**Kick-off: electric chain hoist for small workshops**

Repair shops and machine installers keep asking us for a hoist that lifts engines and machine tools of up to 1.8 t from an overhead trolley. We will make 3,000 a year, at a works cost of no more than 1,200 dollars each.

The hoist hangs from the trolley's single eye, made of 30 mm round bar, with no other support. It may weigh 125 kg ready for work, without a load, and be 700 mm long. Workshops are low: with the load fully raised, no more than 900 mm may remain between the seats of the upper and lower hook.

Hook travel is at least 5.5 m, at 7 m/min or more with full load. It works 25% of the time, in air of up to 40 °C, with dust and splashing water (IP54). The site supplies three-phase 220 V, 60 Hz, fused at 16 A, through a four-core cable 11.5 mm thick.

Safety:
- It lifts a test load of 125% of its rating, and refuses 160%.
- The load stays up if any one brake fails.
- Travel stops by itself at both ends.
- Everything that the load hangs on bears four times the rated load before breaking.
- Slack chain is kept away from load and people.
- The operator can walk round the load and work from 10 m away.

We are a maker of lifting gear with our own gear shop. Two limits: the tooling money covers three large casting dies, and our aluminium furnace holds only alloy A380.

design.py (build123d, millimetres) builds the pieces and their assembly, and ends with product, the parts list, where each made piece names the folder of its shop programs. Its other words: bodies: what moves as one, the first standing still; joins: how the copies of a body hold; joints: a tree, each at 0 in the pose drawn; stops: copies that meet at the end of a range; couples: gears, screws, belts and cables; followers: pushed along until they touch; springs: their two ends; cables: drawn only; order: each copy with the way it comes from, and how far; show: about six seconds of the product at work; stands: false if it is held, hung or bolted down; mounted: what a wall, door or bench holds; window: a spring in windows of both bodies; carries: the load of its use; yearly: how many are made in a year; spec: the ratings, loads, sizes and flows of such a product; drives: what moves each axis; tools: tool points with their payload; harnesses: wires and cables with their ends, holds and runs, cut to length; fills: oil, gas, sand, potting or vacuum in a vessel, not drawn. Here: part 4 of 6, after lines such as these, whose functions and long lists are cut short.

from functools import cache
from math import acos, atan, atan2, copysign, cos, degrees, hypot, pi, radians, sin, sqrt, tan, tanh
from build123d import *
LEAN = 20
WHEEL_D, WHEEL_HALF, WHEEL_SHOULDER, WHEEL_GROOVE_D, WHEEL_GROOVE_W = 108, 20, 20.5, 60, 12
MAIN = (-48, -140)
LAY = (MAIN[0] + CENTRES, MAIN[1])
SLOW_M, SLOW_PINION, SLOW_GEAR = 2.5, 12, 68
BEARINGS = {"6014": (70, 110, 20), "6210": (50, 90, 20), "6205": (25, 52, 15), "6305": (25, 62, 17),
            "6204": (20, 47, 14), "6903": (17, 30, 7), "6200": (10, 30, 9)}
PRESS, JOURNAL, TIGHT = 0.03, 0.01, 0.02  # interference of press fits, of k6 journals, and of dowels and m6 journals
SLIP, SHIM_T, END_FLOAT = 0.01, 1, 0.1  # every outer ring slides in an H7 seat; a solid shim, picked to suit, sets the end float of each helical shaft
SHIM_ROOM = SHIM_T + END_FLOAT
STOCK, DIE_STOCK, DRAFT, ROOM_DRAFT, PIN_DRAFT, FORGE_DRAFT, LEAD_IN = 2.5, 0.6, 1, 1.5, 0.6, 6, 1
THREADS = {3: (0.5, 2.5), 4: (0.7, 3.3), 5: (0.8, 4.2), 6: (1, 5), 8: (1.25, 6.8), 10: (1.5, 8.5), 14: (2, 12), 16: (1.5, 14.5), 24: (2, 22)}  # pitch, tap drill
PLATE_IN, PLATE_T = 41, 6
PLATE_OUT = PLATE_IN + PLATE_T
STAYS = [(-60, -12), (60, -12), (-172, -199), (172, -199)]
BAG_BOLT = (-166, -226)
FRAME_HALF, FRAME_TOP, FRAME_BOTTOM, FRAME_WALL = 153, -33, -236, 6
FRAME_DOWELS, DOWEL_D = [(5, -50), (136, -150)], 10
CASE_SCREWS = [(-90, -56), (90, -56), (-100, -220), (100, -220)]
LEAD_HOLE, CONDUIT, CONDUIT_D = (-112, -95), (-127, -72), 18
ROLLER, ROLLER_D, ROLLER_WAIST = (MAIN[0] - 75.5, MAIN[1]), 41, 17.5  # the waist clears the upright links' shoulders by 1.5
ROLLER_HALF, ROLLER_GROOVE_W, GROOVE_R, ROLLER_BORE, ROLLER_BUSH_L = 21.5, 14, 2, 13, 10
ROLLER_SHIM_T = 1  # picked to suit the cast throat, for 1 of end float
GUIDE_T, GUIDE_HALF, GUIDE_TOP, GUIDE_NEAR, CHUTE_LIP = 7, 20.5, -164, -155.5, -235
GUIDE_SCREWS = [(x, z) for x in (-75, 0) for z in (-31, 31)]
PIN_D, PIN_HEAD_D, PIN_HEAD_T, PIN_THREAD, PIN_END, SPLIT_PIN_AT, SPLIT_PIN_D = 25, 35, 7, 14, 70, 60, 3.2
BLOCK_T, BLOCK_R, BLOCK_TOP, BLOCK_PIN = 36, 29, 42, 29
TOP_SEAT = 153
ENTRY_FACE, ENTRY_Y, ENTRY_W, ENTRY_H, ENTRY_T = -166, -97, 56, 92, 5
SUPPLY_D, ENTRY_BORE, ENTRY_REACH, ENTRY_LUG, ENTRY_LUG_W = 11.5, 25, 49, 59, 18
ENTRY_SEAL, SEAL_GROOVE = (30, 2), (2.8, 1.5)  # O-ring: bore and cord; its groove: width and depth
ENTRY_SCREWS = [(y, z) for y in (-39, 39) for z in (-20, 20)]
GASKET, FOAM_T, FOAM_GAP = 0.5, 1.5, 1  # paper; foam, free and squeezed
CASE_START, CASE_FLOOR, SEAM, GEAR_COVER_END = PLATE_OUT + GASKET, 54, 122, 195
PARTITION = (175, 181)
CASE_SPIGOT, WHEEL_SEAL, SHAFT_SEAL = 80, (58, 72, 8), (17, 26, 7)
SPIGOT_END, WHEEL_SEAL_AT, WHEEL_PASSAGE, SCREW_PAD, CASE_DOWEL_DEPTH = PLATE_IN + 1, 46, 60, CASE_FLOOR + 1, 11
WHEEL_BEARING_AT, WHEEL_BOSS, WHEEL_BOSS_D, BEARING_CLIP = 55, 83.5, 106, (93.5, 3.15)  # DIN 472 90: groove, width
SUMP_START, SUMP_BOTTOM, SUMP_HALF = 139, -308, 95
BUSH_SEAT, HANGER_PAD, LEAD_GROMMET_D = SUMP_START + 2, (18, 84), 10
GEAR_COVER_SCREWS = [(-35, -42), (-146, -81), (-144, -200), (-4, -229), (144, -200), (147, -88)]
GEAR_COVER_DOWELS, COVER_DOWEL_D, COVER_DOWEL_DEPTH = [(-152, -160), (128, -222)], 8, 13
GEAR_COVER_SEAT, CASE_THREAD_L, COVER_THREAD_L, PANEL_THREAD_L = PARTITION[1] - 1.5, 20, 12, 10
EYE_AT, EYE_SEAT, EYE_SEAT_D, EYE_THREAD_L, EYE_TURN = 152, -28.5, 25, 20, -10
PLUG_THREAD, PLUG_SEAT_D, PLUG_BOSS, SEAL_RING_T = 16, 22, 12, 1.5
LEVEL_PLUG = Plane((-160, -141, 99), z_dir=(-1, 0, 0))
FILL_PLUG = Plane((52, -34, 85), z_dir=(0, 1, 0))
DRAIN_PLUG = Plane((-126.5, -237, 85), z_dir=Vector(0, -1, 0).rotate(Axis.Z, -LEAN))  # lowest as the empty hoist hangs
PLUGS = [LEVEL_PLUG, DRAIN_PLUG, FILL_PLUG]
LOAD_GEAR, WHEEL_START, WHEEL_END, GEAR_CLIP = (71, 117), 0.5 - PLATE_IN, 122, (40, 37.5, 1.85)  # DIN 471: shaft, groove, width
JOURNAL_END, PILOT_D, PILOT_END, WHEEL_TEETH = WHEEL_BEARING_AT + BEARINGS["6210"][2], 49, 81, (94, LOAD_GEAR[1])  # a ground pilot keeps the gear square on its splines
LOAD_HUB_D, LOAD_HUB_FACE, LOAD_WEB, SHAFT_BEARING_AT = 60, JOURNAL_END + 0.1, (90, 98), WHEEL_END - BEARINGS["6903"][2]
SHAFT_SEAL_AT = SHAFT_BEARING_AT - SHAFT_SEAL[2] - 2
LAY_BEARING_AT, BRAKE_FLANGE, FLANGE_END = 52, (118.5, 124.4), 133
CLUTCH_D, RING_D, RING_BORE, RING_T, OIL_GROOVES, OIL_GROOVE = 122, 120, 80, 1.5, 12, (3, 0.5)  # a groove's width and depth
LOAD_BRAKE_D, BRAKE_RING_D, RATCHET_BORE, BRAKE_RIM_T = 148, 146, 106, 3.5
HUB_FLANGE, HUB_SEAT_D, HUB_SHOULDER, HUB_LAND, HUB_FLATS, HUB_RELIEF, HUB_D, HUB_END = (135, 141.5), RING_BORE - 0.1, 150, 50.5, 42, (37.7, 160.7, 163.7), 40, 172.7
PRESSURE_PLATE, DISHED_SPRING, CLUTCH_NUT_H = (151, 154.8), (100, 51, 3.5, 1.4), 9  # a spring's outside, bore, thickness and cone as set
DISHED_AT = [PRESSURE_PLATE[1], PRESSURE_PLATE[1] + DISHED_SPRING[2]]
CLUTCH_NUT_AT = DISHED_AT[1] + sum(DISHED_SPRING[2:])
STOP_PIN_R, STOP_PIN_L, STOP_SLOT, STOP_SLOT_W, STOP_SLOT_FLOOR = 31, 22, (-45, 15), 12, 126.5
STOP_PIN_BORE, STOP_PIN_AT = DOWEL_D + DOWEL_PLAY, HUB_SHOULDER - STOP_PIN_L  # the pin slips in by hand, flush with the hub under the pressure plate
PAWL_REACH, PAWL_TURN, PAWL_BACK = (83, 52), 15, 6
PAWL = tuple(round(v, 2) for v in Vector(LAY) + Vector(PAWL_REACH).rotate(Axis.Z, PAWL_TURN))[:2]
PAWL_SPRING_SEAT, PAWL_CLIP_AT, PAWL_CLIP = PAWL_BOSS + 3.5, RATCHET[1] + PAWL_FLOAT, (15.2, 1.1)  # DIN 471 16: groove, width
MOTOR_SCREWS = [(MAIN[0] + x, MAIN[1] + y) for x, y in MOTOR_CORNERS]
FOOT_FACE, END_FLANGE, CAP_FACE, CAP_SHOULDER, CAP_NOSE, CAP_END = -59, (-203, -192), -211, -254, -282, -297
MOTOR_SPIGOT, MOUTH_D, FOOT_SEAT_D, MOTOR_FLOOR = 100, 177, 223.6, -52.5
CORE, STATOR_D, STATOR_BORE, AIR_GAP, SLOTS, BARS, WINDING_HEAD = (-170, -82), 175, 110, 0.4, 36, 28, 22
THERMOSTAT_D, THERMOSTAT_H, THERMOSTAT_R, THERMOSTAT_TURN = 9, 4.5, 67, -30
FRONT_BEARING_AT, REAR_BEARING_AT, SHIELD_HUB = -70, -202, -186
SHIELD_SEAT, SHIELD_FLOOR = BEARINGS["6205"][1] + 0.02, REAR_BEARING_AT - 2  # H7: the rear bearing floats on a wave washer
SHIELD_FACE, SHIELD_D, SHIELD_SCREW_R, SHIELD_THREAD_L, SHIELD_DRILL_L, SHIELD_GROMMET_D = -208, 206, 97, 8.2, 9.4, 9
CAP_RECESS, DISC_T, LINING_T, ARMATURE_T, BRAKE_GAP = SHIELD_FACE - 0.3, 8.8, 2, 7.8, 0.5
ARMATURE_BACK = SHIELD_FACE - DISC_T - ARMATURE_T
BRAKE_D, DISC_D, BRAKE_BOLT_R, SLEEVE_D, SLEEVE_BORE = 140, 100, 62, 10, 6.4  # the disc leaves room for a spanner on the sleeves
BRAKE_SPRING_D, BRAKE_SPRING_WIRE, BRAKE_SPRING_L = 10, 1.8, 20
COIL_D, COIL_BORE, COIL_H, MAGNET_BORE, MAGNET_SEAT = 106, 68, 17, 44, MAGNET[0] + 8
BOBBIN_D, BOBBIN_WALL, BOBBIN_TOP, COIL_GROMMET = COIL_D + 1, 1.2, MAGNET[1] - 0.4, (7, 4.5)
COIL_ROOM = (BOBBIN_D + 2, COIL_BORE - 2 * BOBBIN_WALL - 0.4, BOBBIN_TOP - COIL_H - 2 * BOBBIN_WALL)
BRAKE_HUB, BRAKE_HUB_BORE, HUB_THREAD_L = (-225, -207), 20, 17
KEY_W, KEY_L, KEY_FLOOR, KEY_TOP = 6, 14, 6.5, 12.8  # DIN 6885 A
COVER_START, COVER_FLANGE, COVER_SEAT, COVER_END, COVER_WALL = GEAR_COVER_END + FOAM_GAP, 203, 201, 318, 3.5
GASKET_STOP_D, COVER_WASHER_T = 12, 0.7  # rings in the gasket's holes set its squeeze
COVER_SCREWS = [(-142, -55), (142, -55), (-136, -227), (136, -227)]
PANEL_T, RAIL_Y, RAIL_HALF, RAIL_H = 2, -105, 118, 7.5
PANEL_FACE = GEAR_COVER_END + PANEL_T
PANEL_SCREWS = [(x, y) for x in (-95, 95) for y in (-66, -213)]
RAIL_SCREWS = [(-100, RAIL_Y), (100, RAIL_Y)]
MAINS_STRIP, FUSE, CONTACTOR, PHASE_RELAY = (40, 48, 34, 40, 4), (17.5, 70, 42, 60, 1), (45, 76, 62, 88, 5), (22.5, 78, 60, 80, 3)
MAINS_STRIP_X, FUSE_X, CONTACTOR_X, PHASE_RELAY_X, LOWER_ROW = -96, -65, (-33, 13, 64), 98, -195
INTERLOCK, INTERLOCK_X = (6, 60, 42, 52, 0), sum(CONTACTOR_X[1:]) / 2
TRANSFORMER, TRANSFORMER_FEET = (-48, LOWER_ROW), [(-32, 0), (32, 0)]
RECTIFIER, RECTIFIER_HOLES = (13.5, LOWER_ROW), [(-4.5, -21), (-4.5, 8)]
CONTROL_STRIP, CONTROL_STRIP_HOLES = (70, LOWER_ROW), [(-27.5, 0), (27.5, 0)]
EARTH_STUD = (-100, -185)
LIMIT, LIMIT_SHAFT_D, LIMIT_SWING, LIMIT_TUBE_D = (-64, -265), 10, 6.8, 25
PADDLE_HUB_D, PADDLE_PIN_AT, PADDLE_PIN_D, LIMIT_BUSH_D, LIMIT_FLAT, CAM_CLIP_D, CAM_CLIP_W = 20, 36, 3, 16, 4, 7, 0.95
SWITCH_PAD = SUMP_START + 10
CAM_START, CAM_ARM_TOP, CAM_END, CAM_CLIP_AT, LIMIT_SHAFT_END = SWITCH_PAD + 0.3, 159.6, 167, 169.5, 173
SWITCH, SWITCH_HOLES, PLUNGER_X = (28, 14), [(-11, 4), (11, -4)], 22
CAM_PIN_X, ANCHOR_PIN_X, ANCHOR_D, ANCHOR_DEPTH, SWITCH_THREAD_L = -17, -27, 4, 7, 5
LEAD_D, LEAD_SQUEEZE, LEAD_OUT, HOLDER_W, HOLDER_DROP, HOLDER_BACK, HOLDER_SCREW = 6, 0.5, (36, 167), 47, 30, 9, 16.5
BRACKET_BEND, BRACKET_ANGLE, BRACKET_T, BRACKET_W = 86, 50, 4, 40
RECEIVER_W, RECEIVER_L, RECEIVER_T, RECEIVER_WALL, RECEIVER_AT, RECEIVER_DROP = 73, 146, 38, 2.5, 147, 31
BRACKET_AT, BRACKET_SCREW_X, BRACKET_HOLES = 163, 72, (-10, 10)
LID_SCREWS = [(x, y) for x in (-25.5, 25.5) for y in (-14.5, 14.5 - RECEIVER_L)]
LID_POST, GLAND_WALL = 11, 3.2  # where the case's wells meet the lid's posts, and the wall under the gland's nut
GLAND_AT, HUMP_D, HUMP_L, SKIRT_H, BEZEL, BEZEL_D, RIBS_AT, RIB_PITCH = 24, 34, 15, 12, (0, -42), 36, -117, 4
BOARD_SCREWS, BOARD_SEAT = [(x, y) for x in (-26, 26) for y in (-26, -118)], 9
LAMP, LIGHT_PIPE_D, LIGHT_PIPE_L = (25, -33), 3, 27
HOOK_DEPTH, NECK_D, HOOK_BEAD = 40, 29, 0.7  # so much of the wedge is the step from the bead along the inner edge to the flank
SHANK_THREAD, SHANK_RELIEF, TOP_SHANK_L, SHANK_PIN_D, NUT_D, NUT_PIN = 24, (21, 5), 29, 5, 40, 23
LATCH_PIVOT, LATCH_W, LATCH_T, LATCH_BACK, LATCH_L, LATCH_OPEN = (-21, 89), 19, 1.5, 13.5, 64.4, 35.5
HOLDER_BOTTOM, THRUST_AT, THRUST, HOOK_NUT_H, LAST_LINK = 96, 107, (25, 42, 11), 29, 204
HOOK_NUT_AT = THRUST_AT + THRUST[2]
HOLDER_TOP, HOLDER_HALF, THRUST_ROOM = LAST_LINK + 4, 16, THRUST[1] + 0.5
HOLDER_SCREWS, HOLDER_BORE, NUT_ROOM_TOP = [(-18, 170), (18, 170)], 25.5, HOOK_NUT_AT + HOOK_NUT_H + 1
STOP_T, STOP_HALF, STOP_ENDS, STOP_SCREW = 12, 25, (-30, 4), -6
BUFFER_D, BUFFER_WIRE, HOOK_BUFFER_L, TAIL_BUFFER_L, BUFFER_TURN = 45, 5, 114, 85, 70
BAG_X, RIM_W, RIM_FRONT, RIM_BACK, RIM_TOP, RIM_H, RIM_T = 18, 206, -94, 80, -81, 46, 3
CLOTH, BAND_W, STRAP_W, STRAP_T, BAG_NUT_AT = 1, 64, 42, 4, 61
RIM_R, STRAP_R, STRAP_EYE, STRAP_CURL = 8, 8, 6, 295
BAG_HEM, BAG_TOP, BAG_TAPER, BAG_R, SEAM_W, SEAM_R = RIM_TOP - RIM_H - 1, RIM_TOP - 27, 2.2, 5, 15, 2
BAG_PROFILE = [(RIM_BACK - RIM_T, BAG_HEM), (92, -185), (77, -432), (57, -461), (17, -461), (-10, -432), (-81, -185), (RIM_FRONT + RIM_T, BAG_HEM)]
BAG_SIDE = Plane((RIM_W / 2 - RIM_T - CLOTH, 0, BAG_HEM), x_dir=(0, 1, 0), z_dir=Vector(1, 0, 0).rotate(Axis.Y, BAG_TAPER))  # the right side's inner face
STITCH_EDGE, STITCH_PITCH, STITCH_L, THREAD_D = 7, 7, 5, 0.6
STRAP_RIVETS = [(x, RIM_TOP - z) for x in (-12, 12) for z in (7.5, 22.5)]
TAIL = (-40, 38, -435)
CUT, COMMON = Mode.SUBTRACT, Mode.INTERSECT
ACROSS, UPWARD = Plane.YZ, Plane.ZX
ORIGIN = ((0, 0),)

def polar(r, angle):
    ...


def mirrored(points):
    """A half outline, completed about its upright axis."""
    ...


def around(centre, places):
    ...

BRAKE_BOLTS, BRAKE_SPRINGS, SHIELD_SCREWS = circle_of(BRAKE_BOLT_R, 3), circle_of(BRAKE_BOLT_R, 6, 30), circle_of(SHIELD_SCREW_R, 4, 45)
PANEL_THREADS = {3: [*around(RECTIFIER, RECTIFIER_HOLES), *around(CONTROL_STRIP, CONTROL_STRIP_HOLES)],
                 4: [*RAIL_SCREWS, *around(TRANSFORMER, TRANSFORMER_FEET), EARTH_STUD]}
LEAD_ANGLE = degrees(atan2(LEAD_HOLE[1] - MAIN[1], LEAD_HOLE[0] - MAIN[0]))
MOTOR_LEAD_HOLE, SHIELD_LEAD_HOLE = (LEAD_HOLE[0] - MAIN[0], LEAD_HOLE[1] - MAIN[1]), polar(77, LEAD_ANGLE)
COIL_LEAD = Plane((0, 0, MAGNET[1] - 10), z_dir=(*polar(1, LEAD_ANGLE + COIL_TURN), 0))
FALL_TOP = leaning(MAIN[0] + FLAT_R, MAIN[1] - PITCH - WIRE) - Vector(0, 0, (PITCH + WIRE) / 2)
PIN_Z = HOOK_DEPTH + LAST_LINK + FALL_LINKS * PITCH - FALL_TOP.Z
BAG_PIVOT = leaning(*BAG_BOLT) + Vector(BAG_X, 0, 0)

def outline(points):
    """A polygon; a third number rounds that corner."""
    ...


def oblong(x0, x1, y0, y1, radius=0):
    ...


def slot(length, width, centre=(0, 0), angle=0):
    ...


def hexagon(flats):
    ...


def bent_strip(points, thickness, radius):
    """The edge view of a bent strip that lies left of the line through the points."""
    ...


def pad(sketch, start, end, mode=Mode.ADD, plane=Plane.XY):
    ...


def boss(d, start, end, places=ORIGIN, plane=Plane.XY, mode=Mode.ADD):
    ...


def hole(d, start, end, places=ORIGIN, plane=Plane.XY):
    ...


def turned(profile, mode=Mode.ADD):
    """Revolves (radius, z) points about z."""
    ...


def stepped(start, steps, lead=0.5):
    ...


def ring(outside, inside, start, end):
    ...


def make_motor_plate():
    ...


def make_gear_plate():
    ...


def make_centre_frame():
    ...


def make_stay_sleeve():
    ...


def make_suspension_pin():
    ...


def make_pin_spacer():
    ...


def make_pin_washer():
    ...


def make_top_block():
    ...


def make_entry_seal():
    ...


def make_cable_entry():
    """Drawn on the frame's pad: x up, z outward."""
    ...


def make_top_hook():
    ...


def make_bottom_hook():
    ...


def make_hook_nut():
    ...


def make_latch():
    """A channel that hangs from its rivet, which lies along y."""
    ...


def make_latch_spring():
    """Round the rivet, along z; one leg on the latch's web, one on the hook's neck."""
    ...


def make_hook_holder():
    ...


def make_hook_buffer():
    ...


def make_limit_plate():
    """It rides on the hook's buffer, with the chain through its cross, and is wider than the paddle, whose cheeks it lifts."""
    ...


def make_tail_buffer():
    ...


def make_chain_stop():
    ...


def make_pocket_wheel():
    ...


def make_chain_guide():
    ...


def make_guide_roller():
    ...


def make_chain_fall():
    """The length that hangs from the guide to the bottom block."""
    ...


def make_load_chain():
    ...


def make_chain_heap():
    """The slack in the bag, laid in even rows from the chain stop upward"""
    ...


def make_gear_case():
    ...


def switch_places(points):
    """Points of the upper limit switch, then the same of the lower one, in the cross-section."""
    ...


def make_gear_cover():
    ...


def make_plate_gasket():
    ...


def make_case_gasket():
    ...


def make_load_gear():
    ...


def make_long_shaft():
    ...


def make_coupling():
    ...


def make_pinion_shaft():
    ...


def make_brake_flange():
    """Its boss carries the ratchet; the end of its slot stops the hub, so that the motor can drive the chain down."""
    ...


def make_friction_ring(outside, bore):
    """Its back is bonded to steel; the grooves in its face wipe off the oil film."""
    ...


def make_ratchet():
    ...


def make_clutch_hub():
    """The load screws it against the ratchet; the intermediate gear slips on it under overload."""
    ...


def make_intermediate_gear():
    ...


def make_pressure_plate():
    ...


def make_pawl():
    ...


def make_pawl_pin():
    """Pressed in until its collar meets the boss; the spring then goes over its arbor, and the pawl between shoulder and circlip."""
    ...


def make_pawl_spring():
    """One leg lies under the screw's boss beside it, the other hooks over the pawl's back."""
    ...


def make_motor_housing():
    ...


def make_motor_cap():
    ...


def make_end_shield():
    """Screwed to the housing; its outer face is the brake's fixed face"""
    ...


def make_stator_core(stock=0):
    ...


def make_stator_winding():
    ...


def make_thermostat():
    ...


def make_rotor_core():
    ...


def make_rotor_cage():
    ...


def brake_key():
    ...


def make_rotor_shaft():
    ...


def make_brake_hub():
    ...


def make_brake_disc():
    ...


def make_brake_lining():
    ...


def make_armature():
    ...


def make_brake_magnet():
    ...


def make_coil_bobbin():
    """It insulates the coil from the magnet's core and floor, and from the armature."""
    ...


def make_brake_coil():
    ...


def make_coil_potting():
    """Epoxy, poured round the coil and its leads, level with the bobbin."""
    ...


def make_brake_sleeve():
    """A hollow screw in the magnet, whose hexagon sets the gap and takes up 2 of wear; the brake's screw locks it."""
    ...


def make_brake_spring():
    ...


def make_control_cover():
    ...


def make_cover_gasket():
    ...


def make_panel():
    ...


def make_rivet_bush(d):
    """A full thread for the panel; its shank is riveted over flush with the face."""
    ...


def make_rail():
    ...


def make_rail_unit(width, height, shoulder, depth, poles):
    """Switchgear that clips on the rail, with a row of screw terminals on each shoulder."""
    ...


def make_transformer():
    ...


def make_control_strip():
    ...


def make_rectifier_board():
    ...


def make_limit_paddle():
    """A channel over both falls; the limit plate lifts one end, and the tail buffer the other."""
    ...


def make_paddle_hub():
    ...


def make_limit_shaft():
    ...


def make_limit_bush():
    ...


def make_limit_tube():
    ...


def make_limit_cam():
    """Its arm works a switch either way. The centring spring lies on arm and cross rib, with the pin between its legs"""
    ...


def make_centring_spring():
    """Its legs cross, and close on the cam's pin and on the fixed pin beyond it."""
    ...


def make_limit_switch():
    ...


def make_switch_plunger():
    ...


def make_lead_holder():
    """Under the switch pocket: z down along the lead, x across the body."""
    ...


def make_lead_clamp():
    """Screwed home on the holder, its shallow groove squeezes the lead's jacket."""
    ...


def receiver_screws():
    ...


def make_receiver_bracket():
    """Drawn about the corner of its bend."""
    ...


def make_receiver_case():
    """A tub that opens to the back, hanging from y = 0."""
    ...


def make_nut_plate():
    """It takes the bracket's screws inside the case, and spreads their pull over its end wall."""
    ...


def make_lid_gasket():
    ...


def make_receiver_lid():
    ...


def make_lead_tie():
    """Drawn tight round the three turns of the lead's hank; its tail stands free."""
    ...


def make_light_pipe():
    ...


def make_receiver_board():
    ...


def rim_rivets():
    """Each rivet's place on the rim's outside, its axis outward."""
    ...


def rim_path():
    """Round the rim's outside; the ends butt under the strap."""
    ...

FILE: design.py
def make_bag_rim():
    with BuildPart() as part:
        pad(bent_strip(rim_path(), RIM_T, RIM_R - RIM_T), RIM_TOP - RIM_H, RIM_TOP)
        hole(5, -RIM_FRONT - RIM_T, -RIM_FRONT, STRAP_RIVETS, Plane.XZ)
        with Locations(*rim_rivets()):
            Cylinder(2.5, 10, mode=CUT)
    return part.part


def strap_path():
    """Down the strap's front, from its eye to the rim."""
    near, far = -STRAP_EYE - STRAP_T, RIM_FRONT - STRAP_T
    return [(near, 4 - STRAP_EYE), (near, -20), (far, RIM_TOP + 8), (far, RIM_TOP - 31)]


def make_bag_strap():
    with BuildPart() as part:
        with BuildSketch(Plane.YZ):
            with Locations((0, strap_path()[0][1])):
                Circle(STRAP_EYE + STRAP_T)
                Circle(STRAP_EYE, mode=CUT)
                Polygon((0, 0), (-20, 0), polar(20, 180 - STRAP_CURL), align=None, mode=CUT)
            add(bent_strip(strap_path(), STRAP_T, STRAP_R))
        extrude(amount=STRAP_W / 2, both=True)
        hole(5, -RIM_FRONT, STRAP_T - RIM_FRONT, STRAP_RIVETS, Plane.XZ)
    return part.part


def wrap_path():
    """Down the front, under the bottom and up the back."""
    return [(BAG_PROFILE[-1][0], BAG_TOP), *BAG_PROFILE[::-1], (BAG_PROFILE[0][0], BAG_TOP)]


def wrap_half(z):
    return BAG_SIDE.origin.X - SEAM_R - max(BAG_HEM - z, 0) * tan(radians(BAG_TAPER)) if z < BAG_HEM else RIM_W / 2 - RIM_R


def make_bag():
    """Front, bottom and back in one length of coated cloth."""
    with BuildPart() as part:
        pad(bent_strip(wrap_path(), CLOTH, BAG_R), -RIM_W / 2, RIM_W / 2, plane=ACROSS)
        pad(outline(mirrored([(wrap_half(z), z) for z in (BAG_TOP, BAG_HEM, BAG_PROFILE[1][1], BAG_PROFILE[3][1] - 1)])), -RIM_W, RIM_W, COMMON, Plane.XZ)
        with Locations(*rim_rivets()):
            Cylinder(2.5, 10, mode=CUT)
    return part.part


def side_flaps():
    """Each edge of a side, anticlockwise: its ends, the angle of its fold, the flap's width, and how far the flap stops short of the corners."""
    outside, flaps = [Vector(y, (z - BAG_HEM) / cos(radians(BAG_TAPER))) for y, z in BAG_PROFILE[::-1]], []
    ways = [Vector(0, 0, 1).cross(end - start).normalized() for start, end in zip(outside, outside[1:])]
    insets = [Vector(1 / ways[0].X, 0), *[(a + b) / (1 + a.dot(b)) for a, b in zip(ways, ways[1:])], Vector(1 / ways[-1].X, 0)]
    corners = [corner + inset * 2 * CLOTH for corner, inset in zip(outside, insets)]
    across = BAG_SIDE.to_local_coords(BAG_SIDE.origin - Vector(1, 0, 0))
    for start, end in zip(corners, corners[1:]):
        inward = Vector(0, 0, 1).cross(end - start).normalized()
        flaps.append((start, end, degrees(atan2(-across.Z, -across.dot(inward))), SEAM_W, 3))
    return [*flaps, (corners[-1], corners[0], BAG_TAPER, BAG_TOP - BAG_HEM, RIM_R - RIM_T - 2 * CLOTH)]


def side_middle():
    """What stays flat between the folds."""
    with BuildSketch() as sketch:
        add(outline([tuple(start)[:2] for start, *_ in side_flaps()]))
        offset(amount=-SEAM_R - 0.3, kind=Kind.INTERSECTION)
    return sketch.sketch


def make_bag_side(left=False):
    """Its flaps fold in under front, bottom and back, and are sewn there; the top one is riveted to the rim."""
    with BuildPart() as flat:
        pad(side_middle(), 0, CLOTH)
        for start, end, angle, width, short in side_flaps():
            edge = Plane(end, x_dir=Vector(0, 0, 1).cross(end - start), z_dir=start - end)
            pad(bent_strip([(SEAM_R + 1, 0), (0, 0), polar(width, 180 - angle)], CLOTH, SEAM_R), short, (end - start).length - short, plane=edge)
    with BuildPart() as part:
        add(BAG_SIDE * flat.part)
        with Locations(*rim_rivets()):
            Cylinder(2.5, 10, mode=CUT)
        if left:
            mirror(about=Plane.YZ, mode=Mode.REPLACE)
    return part.part


def make_bag_band():
    """Sewn down the front, under the bottom and up the back."""
    with BuildPart() as part:
        pad(bent_strip(BAG_PROFILE, CLOTH, BAG_R + CLOTH), -BAND_W / 2, BAND_W / 2, plane=ACROSS)
    return part.part


def make_band_seam():
    """A row of stitches along the band; the thread is drawn only where it shows"""
    with BuildPart() as part:
        with BuildSketch(ACROSS):
            for start, end in zip(map(Vector, BAG_PROFILE), map(Vector, BAG_PROFILE[1:])):
                run = end - start
                with Locations(Location(tuple((start + end) / 2), degrees(atan2(run.Y, run.X))) * Pos(0, CLOTH + THREAD_D / 4)):
                    with GridLocations(STITCH_PITCH, 0, int(run.length / STITCH_PITCH - 0.5), 1):
                        Rectangle(STITCH_L, THREAD_D / 2)
        extrude(amount=THREAD_D / 2, both=True)
    return part.part


# ---------------------------------------------------------------- standard parts

SOCKET_HEADS = {5: (8.5, 4), 6: (10, 5), 8: (13, 6), 10: (16, 8)}  # ISO 4762: head, key
PAN_HEADS = {2.9: (5.5, 2.4), 3: (5.6, 2.4), 3.5: (6.7, 2.7), 4: (8, 3.1), 5: (9.5, 3.7)}  # ISO 7045, 7049: head, height
NUTS = {6: (10, 5.2), 8: (13, 6.8), 10: (16, 8.4), 14: (21, 7), 16: (22, 5)}  # across flats, height


def hex_head(flats, height):
    pad(hexagon(flats), 0, height)
    turned([(0, 0), (flats / 2 - 0.2, 0), (flats * 0.6, flats / 14), (flats * 0.6, height - flats / 14), (flats / 2 - 0.2, height), (0, height)], COMMON)


@cache
def make_socket_screw(d, length):
    head, key = SOCKET_HEADS[d]
    with BuildPart() as part:
        stepped(-length, [(d, 0), (head, d)], 0.6)
        pad(hexagon(key), 0.45 * d, d, CUT)
    return part.part


@cache
def make_countersunk_screw(d, length):
    with BuildPart() as part:
        turned([(0, -length), (d / 2, -length), (d / 2, -0.62 * d), (1.12 * d, 0), (0, 0)])
        pad(hexagon(0.625 * d), -0.44 * d, 0, CUT)
    return part.part


@cache
def make_pan_screw(d, length):
    head, height = PAN_HEADS[d]
    with BuildPart() as part:
        turned([(0, -length), (d / 2 - 0.4, -length), (d / 2, 0.4 - length), (d / 2, 0), (head / 2, 0), (head / 2, height, height * 0.6), (0, height)])
        for angle in (0, 90):
            pad(slot(head / 2, d / 5, angle=angle), height * 0.4, height, CUT)
    return part.part


@cache
def make_hex_bolt(d, length):
    with BuildPart() as part:
        hex_head(NUTS[d][0], 0.64 * d)
        stepped(-length, [(d, 1)], 0.6)
    return part.part


@cache
def make_nut(d, collar=0):
    flats, height = NUTS[d]
    with BuildPart() as part:
        hex_head(flats, height)
        if collar:
            turned([(0, height), (flats / 2 - 0.5, height), (flats / 2 - 0.5, height + collar, 1), (0, height + collar)])
        hole(d, 0, height + collar)
    return part.part


def make_castle_nut():
    with BuildPart() as part:
        add(make_nut(PIN_THREAD, 4))
        for angle in (30, 90, 150):
            pad(slot(40, 3.5, angle=angle), 7.5, 11, CUT)
    return part.part


def make_split_pin():
    with BuildPart() as part:
        boss(2.9, -12, 11.6)
        with Locations(Plane.YZ * Pos(0, 13.6)):
            Torus(2.6, 0.8)
        for side in (0, 180):  # its legs, spread
            pad(bent_strip([(0, -12.2), (7, -12.2), (12.5, -3)], 1.4, 3), -1.2, 1.2, plane=Plane.XZ.rotated((0, 0, side)))
    return part.part


@cache
def make_dowel(d, length):
    with BuildPart() as part:
        stepped(0, [(d, length)], d / 10)
    return part.part


def make_stop_pin():
    with BuildPart() as part:  # ISO 8735, with a thread to pull it by
        add(make_dowel(DOWEL_D, STOP_PIN_L))
        hole(THREADS[6][1], STOP_PIN_L - 10, STOP_PIN_L)
    return part.part


@cache
def make_spring_pin(d, length):
    with BuildPart() as part:
        stepped(0, [(d + PRESS, length)], d / 10)
        hole(0.6 * d, 0, length)
        pad(oblong(0, d, -0.1, 0.1), 0, length, CUT)
    return part.part


@cache
def make_rivet(d, grip):
    head, height = 0.875 * d, 0.5 * d
    with BuildPart() as part:
        turned([(0, -grip - height), (head, -grip - height, height * 0.95), (head, -grip), (d / 2, -grip), (d / 2, 0), (head, 0), (head, height, height * 0.95), (0, height)])
    return part.part


def race_d(bore, outside):
    return bore + 0.32 * (outside - bore)


def ball_row(bore, outside, width, play=0):
    """The balls, drawn as one bead of the outer ring that runs in the inner ring's groove"""
    with BuildPart() as part:
        with Locations((0, 0, width / 2)):
            Torus(race_d(bore, outside) / 2, 0.04 * (outside - bore) + play)
    return part.part


@cache
def make_inner_ring(number):
    bore, outside, width = BEARINGS[number]
    with BuildPart() as part:
        add(ring(race_d(bore, outside), bore, 0, width))
        add(ball_row(bore, outside, width, 0.05), mode=CUT)
    return part.part


@cache
def make_outer_ring(number):
    bore, outside, width = BEARINGS[number]
    with BuildPart() as part:
        add(ring(outside, race_d(bore, outside) + 0.1, 0, width))
        add(ball_row(bore, outside, width))
    return part.part


def make_lip_seal(bore, outside, width):
    with BuildPart() as part:
        turned([(bore / 2 + 1, 0), (outside / 2 + PRESS, 0), (outside / 2 + PRESS, width), (outside / 2 - 1.5, width), (outside / 2 - 1.5, 1.5),
                (bore / 2 + 2.5, 1.5), (bore / 2 + 2, width - 1), (bore / 2, width - 2)])
    return part.part


def make_circlip(groove, outside, thickness, gap):
    with BuildPart() as part:
        add(ring(outside, groove, 0, thickness))
        pad(oblong(0, outside, -gap / 2, gap / 2), 0, thickness, CUT)
    return part.part


def make_bore_circlip(groove, back, thickness, gap):
    """DIN 472: it tapers from its back toward the gap. Its lugs are left out"""
    with BuildPart() as part:
        boss(groove, 0, thickness)
        hole(groove - back - thickness, 0, thickness, [((back - thickness) / 2, 0)])
        pad(oblong(0, groove, -gap / 2, gap / 2), 0, thickness, CUT)
    return part.part


def make_dished_spring():
    """DIN 2093 B 100. Two, nested and set 1.4 flatter than free, give 19.5 kN; the clutch slips at about 1.4 times the rated load."""
    outside, bore, thickness, cone = DISHED_SPRING
    with BuildPart() as part:
        turned([(bore / 2, cone), (outside / 2, 0), (outside / 2, thickness), (bore / 2, cone + thickness)])
    return part.part


def make_wave_washer(outside, inside, thickness, height, waves=3):
    def rim(d):
        return Edge.make_spline([Vector(*polar(d / 2, angle), (height - thickness) * sin(radians(waves * angle / 2)) ** 2) for angle in range(0, 360, 15)],
                                periodic=True, parameters=list(range(25)))

    with BuildPart() as part:
        add(Solid.extrude(Face.make_surface_from_curves(rim(inside), rim(outside)), (0, 0, thickness)))
    return part.part


def make_clutch_nut():
    with BuildPart() as part:  # KMK 8, M40 x 1.5
        add(ring(58, HUB_D, 0, CLUTCH_NUT_H))
        with PolarLocations(29, 4):
            Box(5, 6, 2 * CLUTCH_NUT_H, mode=CUT)
    return part.part


def make_key():
    with BuildPart() as part:
        pad(brake_key(), KEY_FLOOR, KEY_FLOOR + KEY_W, plane=ACROSS)
    return part.part


def make_eye_bolt():
    with BuildPart() as part:  # DIN 580 M10
        turned([(0, -17), (5, -17), (5, 0), (11.5, 0), (11.5, 4, 1), (7, 9), (0, 9)])
        with Locations(Plane.YZ * Pos(0, 25)):
            Torus(18, 4.3)
    return part.part


@cache
def make_oil_plug():
    with BuildPart() as part:  # DIN 908 M16 x 1.5
        stepped(-12, [(16, 0), (21, 3)])
        pad(hexagon(8), -4, 3, CUT)
    return part.part


def make_vent_plug():
    with BuildPart() as part:  # the gearbox breathes through its filler
        add(make_oil_plug())
        hole(2, -12, 0)
    return part.part


def make_gland(thread, flats, cable):
    with BuildPart() as part:
        turned([(0, -8), (thread / 2, -8), (thread / 2, 7), (flats / 2 - 0.3, 7), (flats / 2 - 0.3, 25, 4), (0, 25)])
        pad(hexagon(flats), 0, 3.5)
        pad(hexagon(flats), 7, 17)
        hole(cable, -8, 25)
    return part.part


# ---------------------------------------------------------------- places

FLIP, UNDER, OVER, NEAR, ALONG = Rot(180, 0, 0), Rot(90, 0, 0), Rot(-90, 0, 0), Rot(0, -90, 0), Rot(0, 90, 0)
HANG = Pos(0, 0, PIN_Z)
BODY = HANG * Rot(LEAN, 0, 0) * Plane.YZ.location


def at(place, z=0):
    """A place in the body's cross-section, z along the motor axis."""
    return BODY * Pos(*place, z)


ON_MAIN, ON_LAY, ON_PAWL, ON_LIMIT = at(MAIN), at(LAY), at(PAWL) * Rot(0, 0, PAWL_TURN), at(LIMIT)
ON_PINION = ON_LAY * Rot(0, 0, 180 / SLOW_PINION)
TOP_HOOK, BOTTOM_HOOK = HANG * Pos(0, 0, TOP_SEAT) * FLIP, Pos(0, FALL_TOP.Y, HOOK_DEPTH)
LATCHES = [place * Pos(LATCH_PIVOT[0], 0, LATCH_PIVOT[1]) for place in (TOP_HOOK, BOTTOM_HOOK)]
BAG = HANG * Pos(BAG_PIVOT)
CHAIN_TAIL = BAG * Plane(TAIL, x_dir=(0, -1, 0), z_dir=(1, 0, 0)).location
ENTRY = BODY * Plane((ENTRY_FACE, ENTRY_Y, 0), x_dir=(0, 1, 0), z_dir=(-1, 0, 0)).location
LEAD_HOLDER = at((LEAD_OUT[0], SUMP_BOTTOM), LEAD_OUT[1]) * UNDER
BRACKET = at((BRACKET_BEND, SUMP_BOTTOM - BRACKET_T), BRACKET_AT)
RECEIVER = BRACKET * Plane((*polar(RECEIVER_DROP + RECEIVER_T / 2, -BRACKET_ANGLE), RECEIVER_AT - BRACKET_AT),
                           x_dir=(0, 0, 1), z_dir=(*polar(-1, -BRACKET_ANGLE), 0)).location
LID = RECEIVER * Pos(0, 0, -FOAM_GAP)
RECEIVER_GLAND = RECEIVER * Pos(0, -RECEIVER_L, GLAND_AT) * UNDER
SWITCHES = [at(place, SWITCH_PAD + 5) * turn for place, turn in zip(switch_places(ORIGIN), (Rot(), FLIP))]
THERMOSTAT = at(MAIN, CORE[1] + WINDING_HEAD) * Rot(0, 0, LEAD_ANGLE + THERMOSTAT_TURN) * Pos(THERMOSTAT_R, 0)
BOARD_POST, LOCK_WASHER_T = 6, 2.5

if __name__ == "__main__":
    sleeve, spacer, latch, latch_spring, holder, stop = (make_stay_sleeve(), make_pin_spacer(), make_latch(), make_latch_spring(),
                                                         make_hook_holder(), make_chain_stop())
    friction_ring, brake_ring = make_friction_ring(RING_D, RING_BORE), make_friction_ring(BRAKE_RING_D, RATCHET_BORE)
    lining, brake_sleeve, brake_spring, band_seam = make_brake_lining(), make_brake_sleeve(), make_brake_spring(), make_band_seam()
    bush, switch, plunger, contactor = make_limit_bush(), make_limit_switch(), make_switch_plunger(), make_rail_unit(*CONTACTOR)
    washer, rim_washer, post = ring(18, 10.5, 0, 2), ring(10, 5.3, 0, 1), ring(6, 3.2, 0, BOARD_POST)
    lock_washer = make_circlip(10.2, 16, LOCK_WASHER_T, 1)
    assembly = Compound(children=[
        BODY * make_centre_frame(),  # Centre frame-1
        BODY * Pos(0, 0, -PLATE_OUT) * make_motor_plate(),  # Motor plate-1
        BODY * Pos(0, 0, PLATE_IN) * make_gear_plate(),  # Gear plate-1
        *[at(p, -PLATE_OUT + 0.5) * make_dowel(10, 18) for p in FRAME_DOWELS],  # Plate dowel
        *[at(p, PLATE_IN - 13) * make_dowel(10, 28) for p in FRAME_DOWELS],  # Case dowel
        *[at(p) * sleeve for p in STAYS],  # Stay sleeve
        *[at(p, PLATE_OUT) * make_hex_bolt(10, 110) for p in STAYS],  # Stay bolt
        *[at(p, -PLATE_OUT) * FLIP * washer for p in STAYS],  # Stay washer
        *[at(p, -PLATE_OUT - 2) * FLIP * make_nut(10) for p in STAYS],  # Stay nut
        BODY * make_suspension_pin(),  # Suspension pin-1
        *[BODY * turn * Pos(0, 0, BLOCK_T / 2 + 0.2) * spacer for turn in (Rot(), FLIP)],  # Pin spacer
        BODY * Pos(0, 0, PLATE_OUT) * make_pin_washer(),  # Pin washer-1
        BODY * Pos(0, 0, PLATE_OUT + 3) * make_castle_nut(),  # Castle nut-1
        BODY * Pos(0, 0, SPLIT_PIN_AT) * OVER * make_split_pin(),  # Split pin-1
        HANG * make_top_block(),  # Top block-1
        TOP_HOOK * make_top_hook(),  # Top hook-1
        *[place * ALONG * Pos(0, 0, -18) * make_spring_pin(SHANK_PIN_D, 36) for place in (HANG * Pos(0, 0, BLOCK_PIN), BOTTOM_HOOK * Pos(0, 0, HOOK_NUT_AT + NUT_PIN))],  # Shank pin
        *[place * latch for place in LATCHES],  # Latch
        *[place * UNDER * latch_spring for place in LATCHES],  # Latch spring
        *[place * UNDER * Pos(0, 0, LATCH_W / 2) * make_rivet(4, LATCH_W) for place in LATCHES],  # Latch rivet
        ENTRY * make_cable_entry(),  # Cable entry-1
        ENTRY * Pos(0, 0, SEAL_GROOVE[1] / 2) * make_entry_seal(),  # Entry seal-1
        *[ENTRY * Pos(*p, ENTRY_T) * make_socket_screw(5, 14) for p in ENTRY_SCREWS],  # Entry screw
        ENTRY * Pos(0, 0, ENTRY_T) * make_gland(20, 24, SUPPLY_D),  # Supply gland-1

        ON_MAIN * make_pocket_wheel(),  # Pocket wheel-1
        at(MAIN, -WHEEL_SHOULDER) * FLIP * make_inner_ring("6014"),  # Large wheel bearing inner-1
        at(MAIN, -WHEEL_SHOULDER) * FLIP * make_outer_ring("6014"),  # Large wheel bearing outer-1
        at(MAIN, WHEEL_BEARING_AT) * make_inner_ring("6210"),  # Small wheel bearing inner-1
        at(MAIN, WHEEL_BEARING_AT) * make_outer_ring("6210"),  # Small wheel bearing outer-1
        at(MAIN, JOURNAL_END + 0.05) * make_bore_circlip(BEARING_CLIP[0], 7.6, 3, 14),  # Bearing circlip-1
        at(ROLLER) * make_guide_roller(),  # Guide roller-1
        *[at(ROLLER) * turn * Pos(0, 0, ROLLER_HALF) * ring(ROLLER_BORE + PRESS, DOWEL_D + 0.05, -ROLLER_BUSH_L, 0) for turn in (Rot(), FLIP)],  # Roller bush
        *[at(ROLLER) * turn * Pos(0, 0, ROLLER_HALF) * ring(16, DOWEL_D + 0.1, 0, ROLLER_SHIM_T) for turn in (Rot(), FLIP)],  # Roller shim
        at(ROLLER, -40) * make_dowel(10, 80),  # Roller pin-1
        BODY * make_chain_guide(),  # Chain guide-1
        *[at((x, FRAME_BOTTOM - GUIDE_T), z) * UNDER * make_countersunk_screw(8, 20) for x, z in GUIDE_SCREWS],  # Guide screw
        HANG * make_load_chain(),  # Load chain-1
        HANG * Pos(FALL_TOP) * make_chain_fall(),  # Chain fall-1
        HANG * make_chain_heap(),  # Chain heap-1
        *[CHAIN_TAIL * Rot(0, 0, turn) * stop for turn in (0, 180)],  # Chain stop
        CHAIN_TAIL * Pos(STOP_T, 0, STOP_SCREW) * ALONG * make_socket_screw(6, 35),  # Stop screw-1
        CHAIN_TAIL * Pos(-STOP_T, 0, STOP_SCREW) * NEAR * make_nut(6, 1.8),  # Stop nut-1
        CHAIN_TAIL * Pos(0, 0, STOP_ENDS[1]) * make_tail_buffer(),  # Tail buffer-1
        BOTTOM_HOOK * make_bottom_hook(),  # Bottom hook-1
        BOTTOM_HOOK * Pos(0, 0, THRUST_AT) * ring(THRUST[1], THRUST[0] + 1, 0, 7.5),  # Thrust bearing seat-1
        BOTTOM_HOOK * Pos(0, 0, THRUST_AT) * ring(THRUST[1] - 0.5, THRUST[0], 7.5, THRUST[2]),  # Thrust bearing washer-1
        BOTTOM_HOOK * Pos(0, 0, HOOK_NUT_AT) * make_hook_nut(),  # Hook nut-1
        *[BOTTOM_HOOK * Rot(0, 0, turn) * holder for turn in (0, 180)],  # Hook holder
        *[BOTTOM_HOOK * Pos(HOLDER_HALF, *p) * ALONG * make_socket_screw(8, 45) for p in HOLDER_SCREWS],  # Holder screw
        *[BOTTOM_HOOK * Pos(-HOLDER_HALF, *p) * NEAR * make_nut(8, 2.7) for p in HOLDER_SCREWS],  # Holder nut
        BOTTOM_HOOK * Pos(0, 0, HOLDER_TOP) * Rot(0, 0, BUFFER_TURN) * make_hook_buffer(),  # Hook buffer-1
        BOTTOM_HOOK * Pos(0, 0, HOLDER_TOP + HOOK_BUFFER_L) * make_limit_plate(),  # Limit plate-1

        BODY * Pos(0, 0, PLATE_OUT) * make_plate_gasket(),  # Plate gasket-1
        BODY * make_gear_case(),  # Gear case-1
        *[at(p, SCREW_PAD) * ring(16, 10.2, 0, 1) for p in CASE_SCREWS],  # Screw seal
        *[at(p, SCREW_PAD + 1) * make_socket_screw(10, 30) for p in CASE_SCREWS],  # Case screw
        at(MAIN, WHEEL_SEAL_AT) * make_lip_seal(*WHEEL_SEAL),  # Wheel seal-1
        *[BODY * plug.location * ring(20, PLUG_THREAD + 0.2, 0, SEAL_RING_T) for plug in PLUGS],  # Plug seal
        *[BODY * plug.offset(SEAL_RING_T).location * make_oil_plug() for plug in (LEVEL_PLUG, DRAIN_PLUG)],  # Oil plug
        BODY * FILL_PLUG.offset(SEAL_RING_T).location * make_vent_plug(),  # Vent plug-1
        ON_MAIN * make_load_gear(),  # Load gear-1
        at(MAIN, LOAD_GEAR[1] + 0.05) * make_circlip(GEAR_CLIP[1], 47, 1.75, 5),  # Gear circlip-1
        ON_MAIN * make_long_shaft(),  # Long shaft-1
        at(MAIN, SHAFT_SEAL_AT) * make_lip_seal(*SHAFT_SEAL),  # Shaft seal-1
        at(MAIN, SHAFT_BEARING_AT - SHIM_ROOM) * ring(BEARINGS["6903"][1] - 0.1, 22, 0, SHIM_T),  # Shaft shim-1
        at(MAIN, SHAFT_BEARING_AT) * make_inner_ring("6903"),  # Shaft bearing inner-1
        at(MAIN, SHAFT_BEARING_AT) * make_outer_ring("6903"),  # Shaft bearing outer-1
        at(MAIN, PARTITION[0]) * make_inner_ring("6200"),  # Tip bearing inner-1
        at(MAIN, PARTITION[0]) * make_outer_ring("6200"),  # Tip bearing outer-1
        ON_MAIN * make_coupling(),  # Coupling-1
        ON_PINION * make_pinion_shaft(),  # Pinion shaft-1
        at(LAY, LAY_BEARING_AT) * make_inner_ring("6305"),  # Pinion bearing inner-1
        at(LAY, LAY_BEARING_AT) * make_outer_ring("6305"),  # Pinion bearing outer-1
        at(LAY, PARTITION[0]) * make_inner_ring("6204"),  # Clutch bearing inner-1
        at(LAY, PARTITION[0]) * make_outer_ring("6204"),  # Clutch bearing outer-1
        at(LAY, PARTITION[0] + BEARINGS["6204"][2] + END_FLOAT) * ring(BEARINGS["6204"][1] - 0.1, 37, 0, SHIM_T),  # Pinion shim-1
        ON_PINION * make_brake_flange(),  # Brake flange-1
        *[at(LAY, z) * turn * brake_ring for z, turn in ((BRAKE_FLANGE[1], Rot()), (HUB_FLANGE[0], FLIP))],  # Brake ring
        *[at(LAY, z) * turn * friction_ring for z, turn in ((HUB_FLANGE[1], Rot()), (PRESSURE_PLATE[0], FLIP))],  # Friction ring
        ON_LAY * Rot(0, 0, PAWL_TURN) * make_ratchet(),  # Ratchet-1
        ON_PINION * make_clutch_hub(),  # Clutch hub-1
        ON_PINION * Pos(STOP_PIN_R, 0, STOP_PIN_AT) * make_stop_pin(),  # Stop pin-1
        ON_LAY * make_intermediate_gear(),  # Intermediate gear-1
        ON_PINION * make_pressure_plate(),  # Pressure plate-1
        *[at(LAY, z) * make_dished_spring() for z in DISHED_AT],  # Dished spring
        at(LAY, CLUTCH_NUT_AT) * make_clutch_nut(),  # Clutch nut-1
        ON_PAWL * make_pawl(),  # Pawl-1
        ON_PAWL * make_pawl_pin(),  # Pawl pin-1
        at(PAWL, PAWL_CLIP_AT + 0.05) * make_circlip(PAWL_CLIP[0], 19.6, 1, 2),  # Pawl circlip-1
        ON_PAWL * make_pawl_spring(),  # Pawl spring-1
        *[at(p, SEAM - 11) * make_dowel(8, 22) for p in GEAR_COVER_DOWELS],  # Cover dowel
        BODY * Pos(0, 0, SEAM) * make_case_gasket(),  # Case gasket-1
        BODY * make_gear_cover(),  # Gear cover-1
        *[at(p, GEAR_COVER_SEAT) * make_socket_screw(8, 75) for p in GEAR_COVER_SCREWS],  # Gear cover screw
        at((0, EYE_SEAT), EYE_AT) * OVER * Rot(0, 0, EYE_TURN) * make_eye_bolt(),  # Eye bolt-1

        ON_MAIN * make_motor_housing(),  # Motor housing-1
        *[at(p, z) * FLIP * lock_washer for z in (FOOT_FACE, CAP_FACE) for p in MOTOR_SCREWS],  # Motor washer
        *[at(p, FOOT_FACE - LOCK_WASHER_T) * FLIP * make_socket_screw(10, 35) for p in MOTOR_SCREWS],  # Motor screw
        at(LEAD_HOLE) * ring(CONDUIT_D, CONDUIT_D - 4, MOTOR_FLOOR, -PLATE_OUT),  # Motor grommet-1
        ON_MAIN * make_stator_core(),  # Stator core-1
        ON_MAIN * make_stator_winding(),  # Stator winding-1
        THERMOSTAT * make_thermostat(),  # Thermostat-1
        ON_MAIN * make_rotor_shaft(),  # Rotor shaft-1
        ON_MAIN * make_rotor_core(),  # Rotor core-1
        ON_MAIN * make_rotor_cage(),  # Rotor cage-1
        *[at(MAIN, z) * make_inner_ring("6205") for z in (FRONT_BEARING_AT, REAR_BEARING_AT)],  # Rotor bearing inner
        *[at(MAIN, z) * make_outer_ring("6205") for z in (FRONT_BEARING_AT, REAR_BEARING_AT)],  # Rotor bearing outer
        at(MAIN, SHIELD_FLOOR) * make_wave_washer(51, 44, 0.5, REAR_BEARING_AT - SHIELD_FLOOR + 0.2),  # Wave washer-1
        ON_MAIN * make_end_shield(),  # End shield-1
        ON_MAIN * Pos(*SHIELD_LEAD_HOLE, SHIELD_FACE) * ring(SHIELD_GROMMET_D, 5, 0, 7),  # Shield grommet-1
        *[ON_MAIN * Pos(*p, SHIELD_FACE) * FLIP * make_countersunk_screw(4, 12) for p in SHIELD_SCREWS],  # Shield screw
        ON_MAIN * make_key(),  # Hub key-1
        ON_MAIN * make_brake_hub(),  # Brake hub-1
        at(MAIN, BRAKE_HUB[0] - 2) * ring(24, 8.4, 0, 2),  # Hub washer-1
        at(MAIN, BRAKE_HUB[0] - 2) * FLIP * make_socket_screw(8, 16),  # Hub screw-1

        ON_MAIN * make_brake_disc(),  # Brake disc-1
        *[at(MAIN, SHIELD_FACE - depth) * lining for depth in (LINING_T, DISC_T)],  # Brake lining
        ON_MAIN * make_armature(),  # Armature-1
        *[ON_MAIN * Pos(*p) * brake_sleeve for p in BRAKE_BOLTS],  # Brake sleeve
        *[ON_MAIN * Pos(*p, ARMATURE_BACK - BRAKE_SPRING_L) * brake_spring for p in BRAKE_SPRINGS],  # Brake spring
        ON_MAIN * make_brake_magnet(),  # Brake magnet-1
        ON_MAIN * make_coil_bobbin(),  # Coil bobbin-1
        ON_MAIN * make_brake_coil(),  # Brake coil-1
        ON_MAIN * make_coil_potting(),  # Coil potting-1
        ON_MAIN * COIL_LEAD.location * ring(*COIL_GROMMET, COIL_ROOM[0] / 2, BRAKE_D / 2),  # Coil grommet-1
        *[ON_MAIN * Pos(*p, MAGNET_SEAT) * FLIP * make_socket_screw(6, 45) for p in BRAKE_BOLTS],  # Brake screw
        ON_MAIN * make_motor_cap(),  # Motor cap-1
        *[at(p, CAP_FACE - LOCK_WASHER_T) * FLIP * make_socket_screw(10, 30) for p in MOTOR_SCREWS],  # Cap screw

        ON_LIMIT * make_limit_paddle(),  # Limit paddle-1
        ON_LIMIT * make_paddle_hub(),  # Paddle hub-1
        ON_LIMIT * Pos(0, -10, PADDLE_PIN_AT) * OVER * make_spring_pin(3, 20),  # Paddle pin-1
        ON_LIMIT * make_limit_shaft(),  # Limit shaft-1
        *[at(LIMIT, z) * turn * bush for z, turn in ((-PLATE_OUT, FLIP), (PLATE_OUT, Rot()), (BUSH_SEAT, FLIP))],  # Limit bush
        ON_LIMIT * make_limit_tube(),  # Limit tube-1
        ON_LIMIT * make_limit_cam(),  # Limit cam-1
        ON_LIMIT * ring(30, 10.5, CAM_END, CAM_CLIP_AT),  # Cam washer-1
        at(LIMIT, CAM_CLIP_AT) * Rot(0, 0, 90) * make_circlip(CAM_CLIP_D, 14, 0.9, 5.8),  # Cam clip-1
        ON_LIMIT * make_centring_spring(),  # Centring spring-1
        ON_LIMIT * Pos(ANCHOR_PIN_X, 0, CAM_END - 24) * make_dowel(4, 24),  # Anchor pin-1
        *[place * switch for place in SWITCHES],  # Limit switch
        *[place * plunger for place in SWITCHES],  # Switch plunger
        *[at(p, SWITCH_PAD + 10) * make_pan_screw(3, 14) for p in switch_places(SWITCH_HOLES)],  # Switch screw

        BODY * Pos(0, 0, GEAR_COVER_END) * make_panel(),  # Panel-1
        *[at(p, GEAR_COVER_END) * make_rivet_bush(4) for p in PANEL_THREADS[4]],  # Panel bush
        *[at(p, GEAR_COVER_END) * make_rivet_bush(3) for p in PANEL_THREADS[3]],  # Small bush
        *[at(p, PANEL_FACE) * make_pan_screw(5, 10) for p in PANEL_SCREWS],  # Panel screw
        at((0, RAIL_Y), PANEL_FACE) * make_rail(),  # Rail-1
        *[at(p, PANEL_FACE + 1) * make_pan_screw(4, 8) for p in RAIL_SCREWS],  # Unit screw
        *[at(p, PANEL_FACE + 1.5) * make_pan_screw(4, 8) for p in around(TRANSFORMER, TRANSFORMER_FEET)],  # Unit screw
        at(EARTH_STUD, PANEL_FACE) * ring(8, 4.3, 0, 0.5),  # Earth lock washer-1
        at(EARTH_STUD, PANEL_FACE + 0.5) * make_pan_screw(4, 8),  # Earth screw-1
        at((MAINS_STRIP_X, RAIL_Y), PANEL_FACE) * make_rail_unit(*MAINS_STRIP),  # Mains terminals-1
        *[at((x, RAIL_Y), PANEL_FACE) * contactor for x in CONTACTOR_X],  # Contactor
        at((INTERLOCK_X, RAIL_Y), PANEL_FACE) * make_rail_unit(*INTERLOCK),  # Interlock-1
        at((PHASE_RELAY_X, RAIL_Y), PANEL_FACE) * make_rail_unit(*PHASE_RELAY),  # Phase relay-1
        at((FUSE_X, RAIL_Y), PANEL_FACE) * make_rail_unit(*FUSE),  # Fuse holder-1
        at(TRANSFORMER, PANEL_FACE) * make_transformer(),  # Transformer-1
        at(CONTROL_STRIP, PANEL_FACE) * make_control_strip(),  # Control terminals-1
        *[at(p, PANEL_FACE) * post for p in around(RECTIFIER, RECTIFIER_HOLES)],  # Board post
        at(RECTIFIER, PANEL_FACE + BOARD_POST) * make_rectifier_board(),  # Rectifier board-1
        *[at(p, PANEL_FACE + 5) * make_pan_screw(3, 12) for p in around(CONTROL_STRIP, CONTROL_STRIP_HOLES)],  # Small screw
        *[at(p, PANEL_FACE + BOARD_POST + 1.6) * make_pan_screw(3, 12) for p in around(RECTIFIER, RECTIFIER_HOLES)],  # Small screw
        BODY * Pos(0, 0, GEAR_COVER_END) * make_cover_gasket(),  # Cover gasket-1
        *[at(p, GEAR_COVER_END) * ring(GASKET_STOP_D, 6.1, 0, FOAM_GAP) for p in COVER_SCREWS],  # Gasket stop
        BODY * make_control_cover(),  # Control cover-1
        *[at(p, COVER_SEAT) * ring(10, 6.4, 0, COVER_WASHER_T) for p in COVER_SCREWS],  # Cover washer
        *[at(p, COVER_SEAT + COVER_WASHER_T) * make_socket_screw(6, 16) for p in COVER_SCREWS],  # Cover screw

        LEAD_HOLDER * make_lead_holder(),  # Lead holder-1
        LEAD_HOLDER * ring(LEAD_GROMMET_D, LEAD_D - LEAD_SQUEEZE, -9, 0),  # Lead grommet-1
        LEAD_HOLDER * make_lead_clamp(),  # Lead clamp-1
        *[LEAD_HOLDER * Pos(-4, side * HOLDER_SCREW, HOLDER_DROP) * NEAR * make_pan_screw(3.5, 13) for side in (-1, 1)],  # Clamp screw
        *[LEAD_HOLDER * Pos(-8, side * HOLDER_SCREW, 4) * make_pan_screw(5, 10) for side in (-1, 1)],  # Hanger screw
        *[BRACKET * Pos(BRACKET_SCREW_X - BRACKET_BEND, 0, z) * UNDER * make_pan_screw(5, 10) for z in BRACKET_HOLES],  # Hanger screw
        BRACKET * make_receiver_bracket(),  # Receiver bracket-1
        RECEIVER * make_receiver_case(),  # Receiver case-1
        RECEIVER * Pos(*LAMP, RECEIVER_T) * make_light_pipe(),  # Light pipe-1
        *[RECEIVER * Pos(x, BRACKET_T, z) * OVER * make_pan_screw(4, 10) for x, z in receiver_screws()],  # Receiver screw
        RECEIVER * Pos(0, -RECEIVER_WALL) * Rot(DRAFT, 0, 0) * Pos(0, 0, RECEIVER_T / 2) * UNDER * make_nut_plate(),  # Nut plate-1
        RECEIVER_GLAND * Pos(0, 0, -GLAND_WALL) * FLIP * make_nut(16),  # Gland nut-1
        RECEIVER_GLAND * make_gland(16, 19, LEAD_D),  # Receiver gland-1
        LID * make_receiver_lid(),  # Receiver lid-1
        LID * make_lid_gasket(),  # Lid gasket-1
        RECEIVER * make_lead_tie(),  # Lead tie-1
        LID * Pos(0, 0, BOARD_SEAT) * make_receiver_board(),  # Receiver board-1
        *[LID * Pos(*p, BOARD_SEAT + 1.6) * make_pan_screw(2.9, 9.5) for p in BOARD_SCREWS],  # Board screw
        *[RECEIVER * Pos(*p, LID_POST + RECEIVER_WALL) * make_pan_screw(2.9, 9.5) for p in LID_SCREWS],  # Lid screw

        at(BAG_BOLT, -PLATE_OUT) * FLIP * make_socket_screw(8, 120),  # Bag bolt-1
        at(BAG_BOLT, BAG_NUT_AT) * make_nut(8, 2.7),  # Bag nut-1
        BAG * make_bag_strap(),  # Bag strap-1
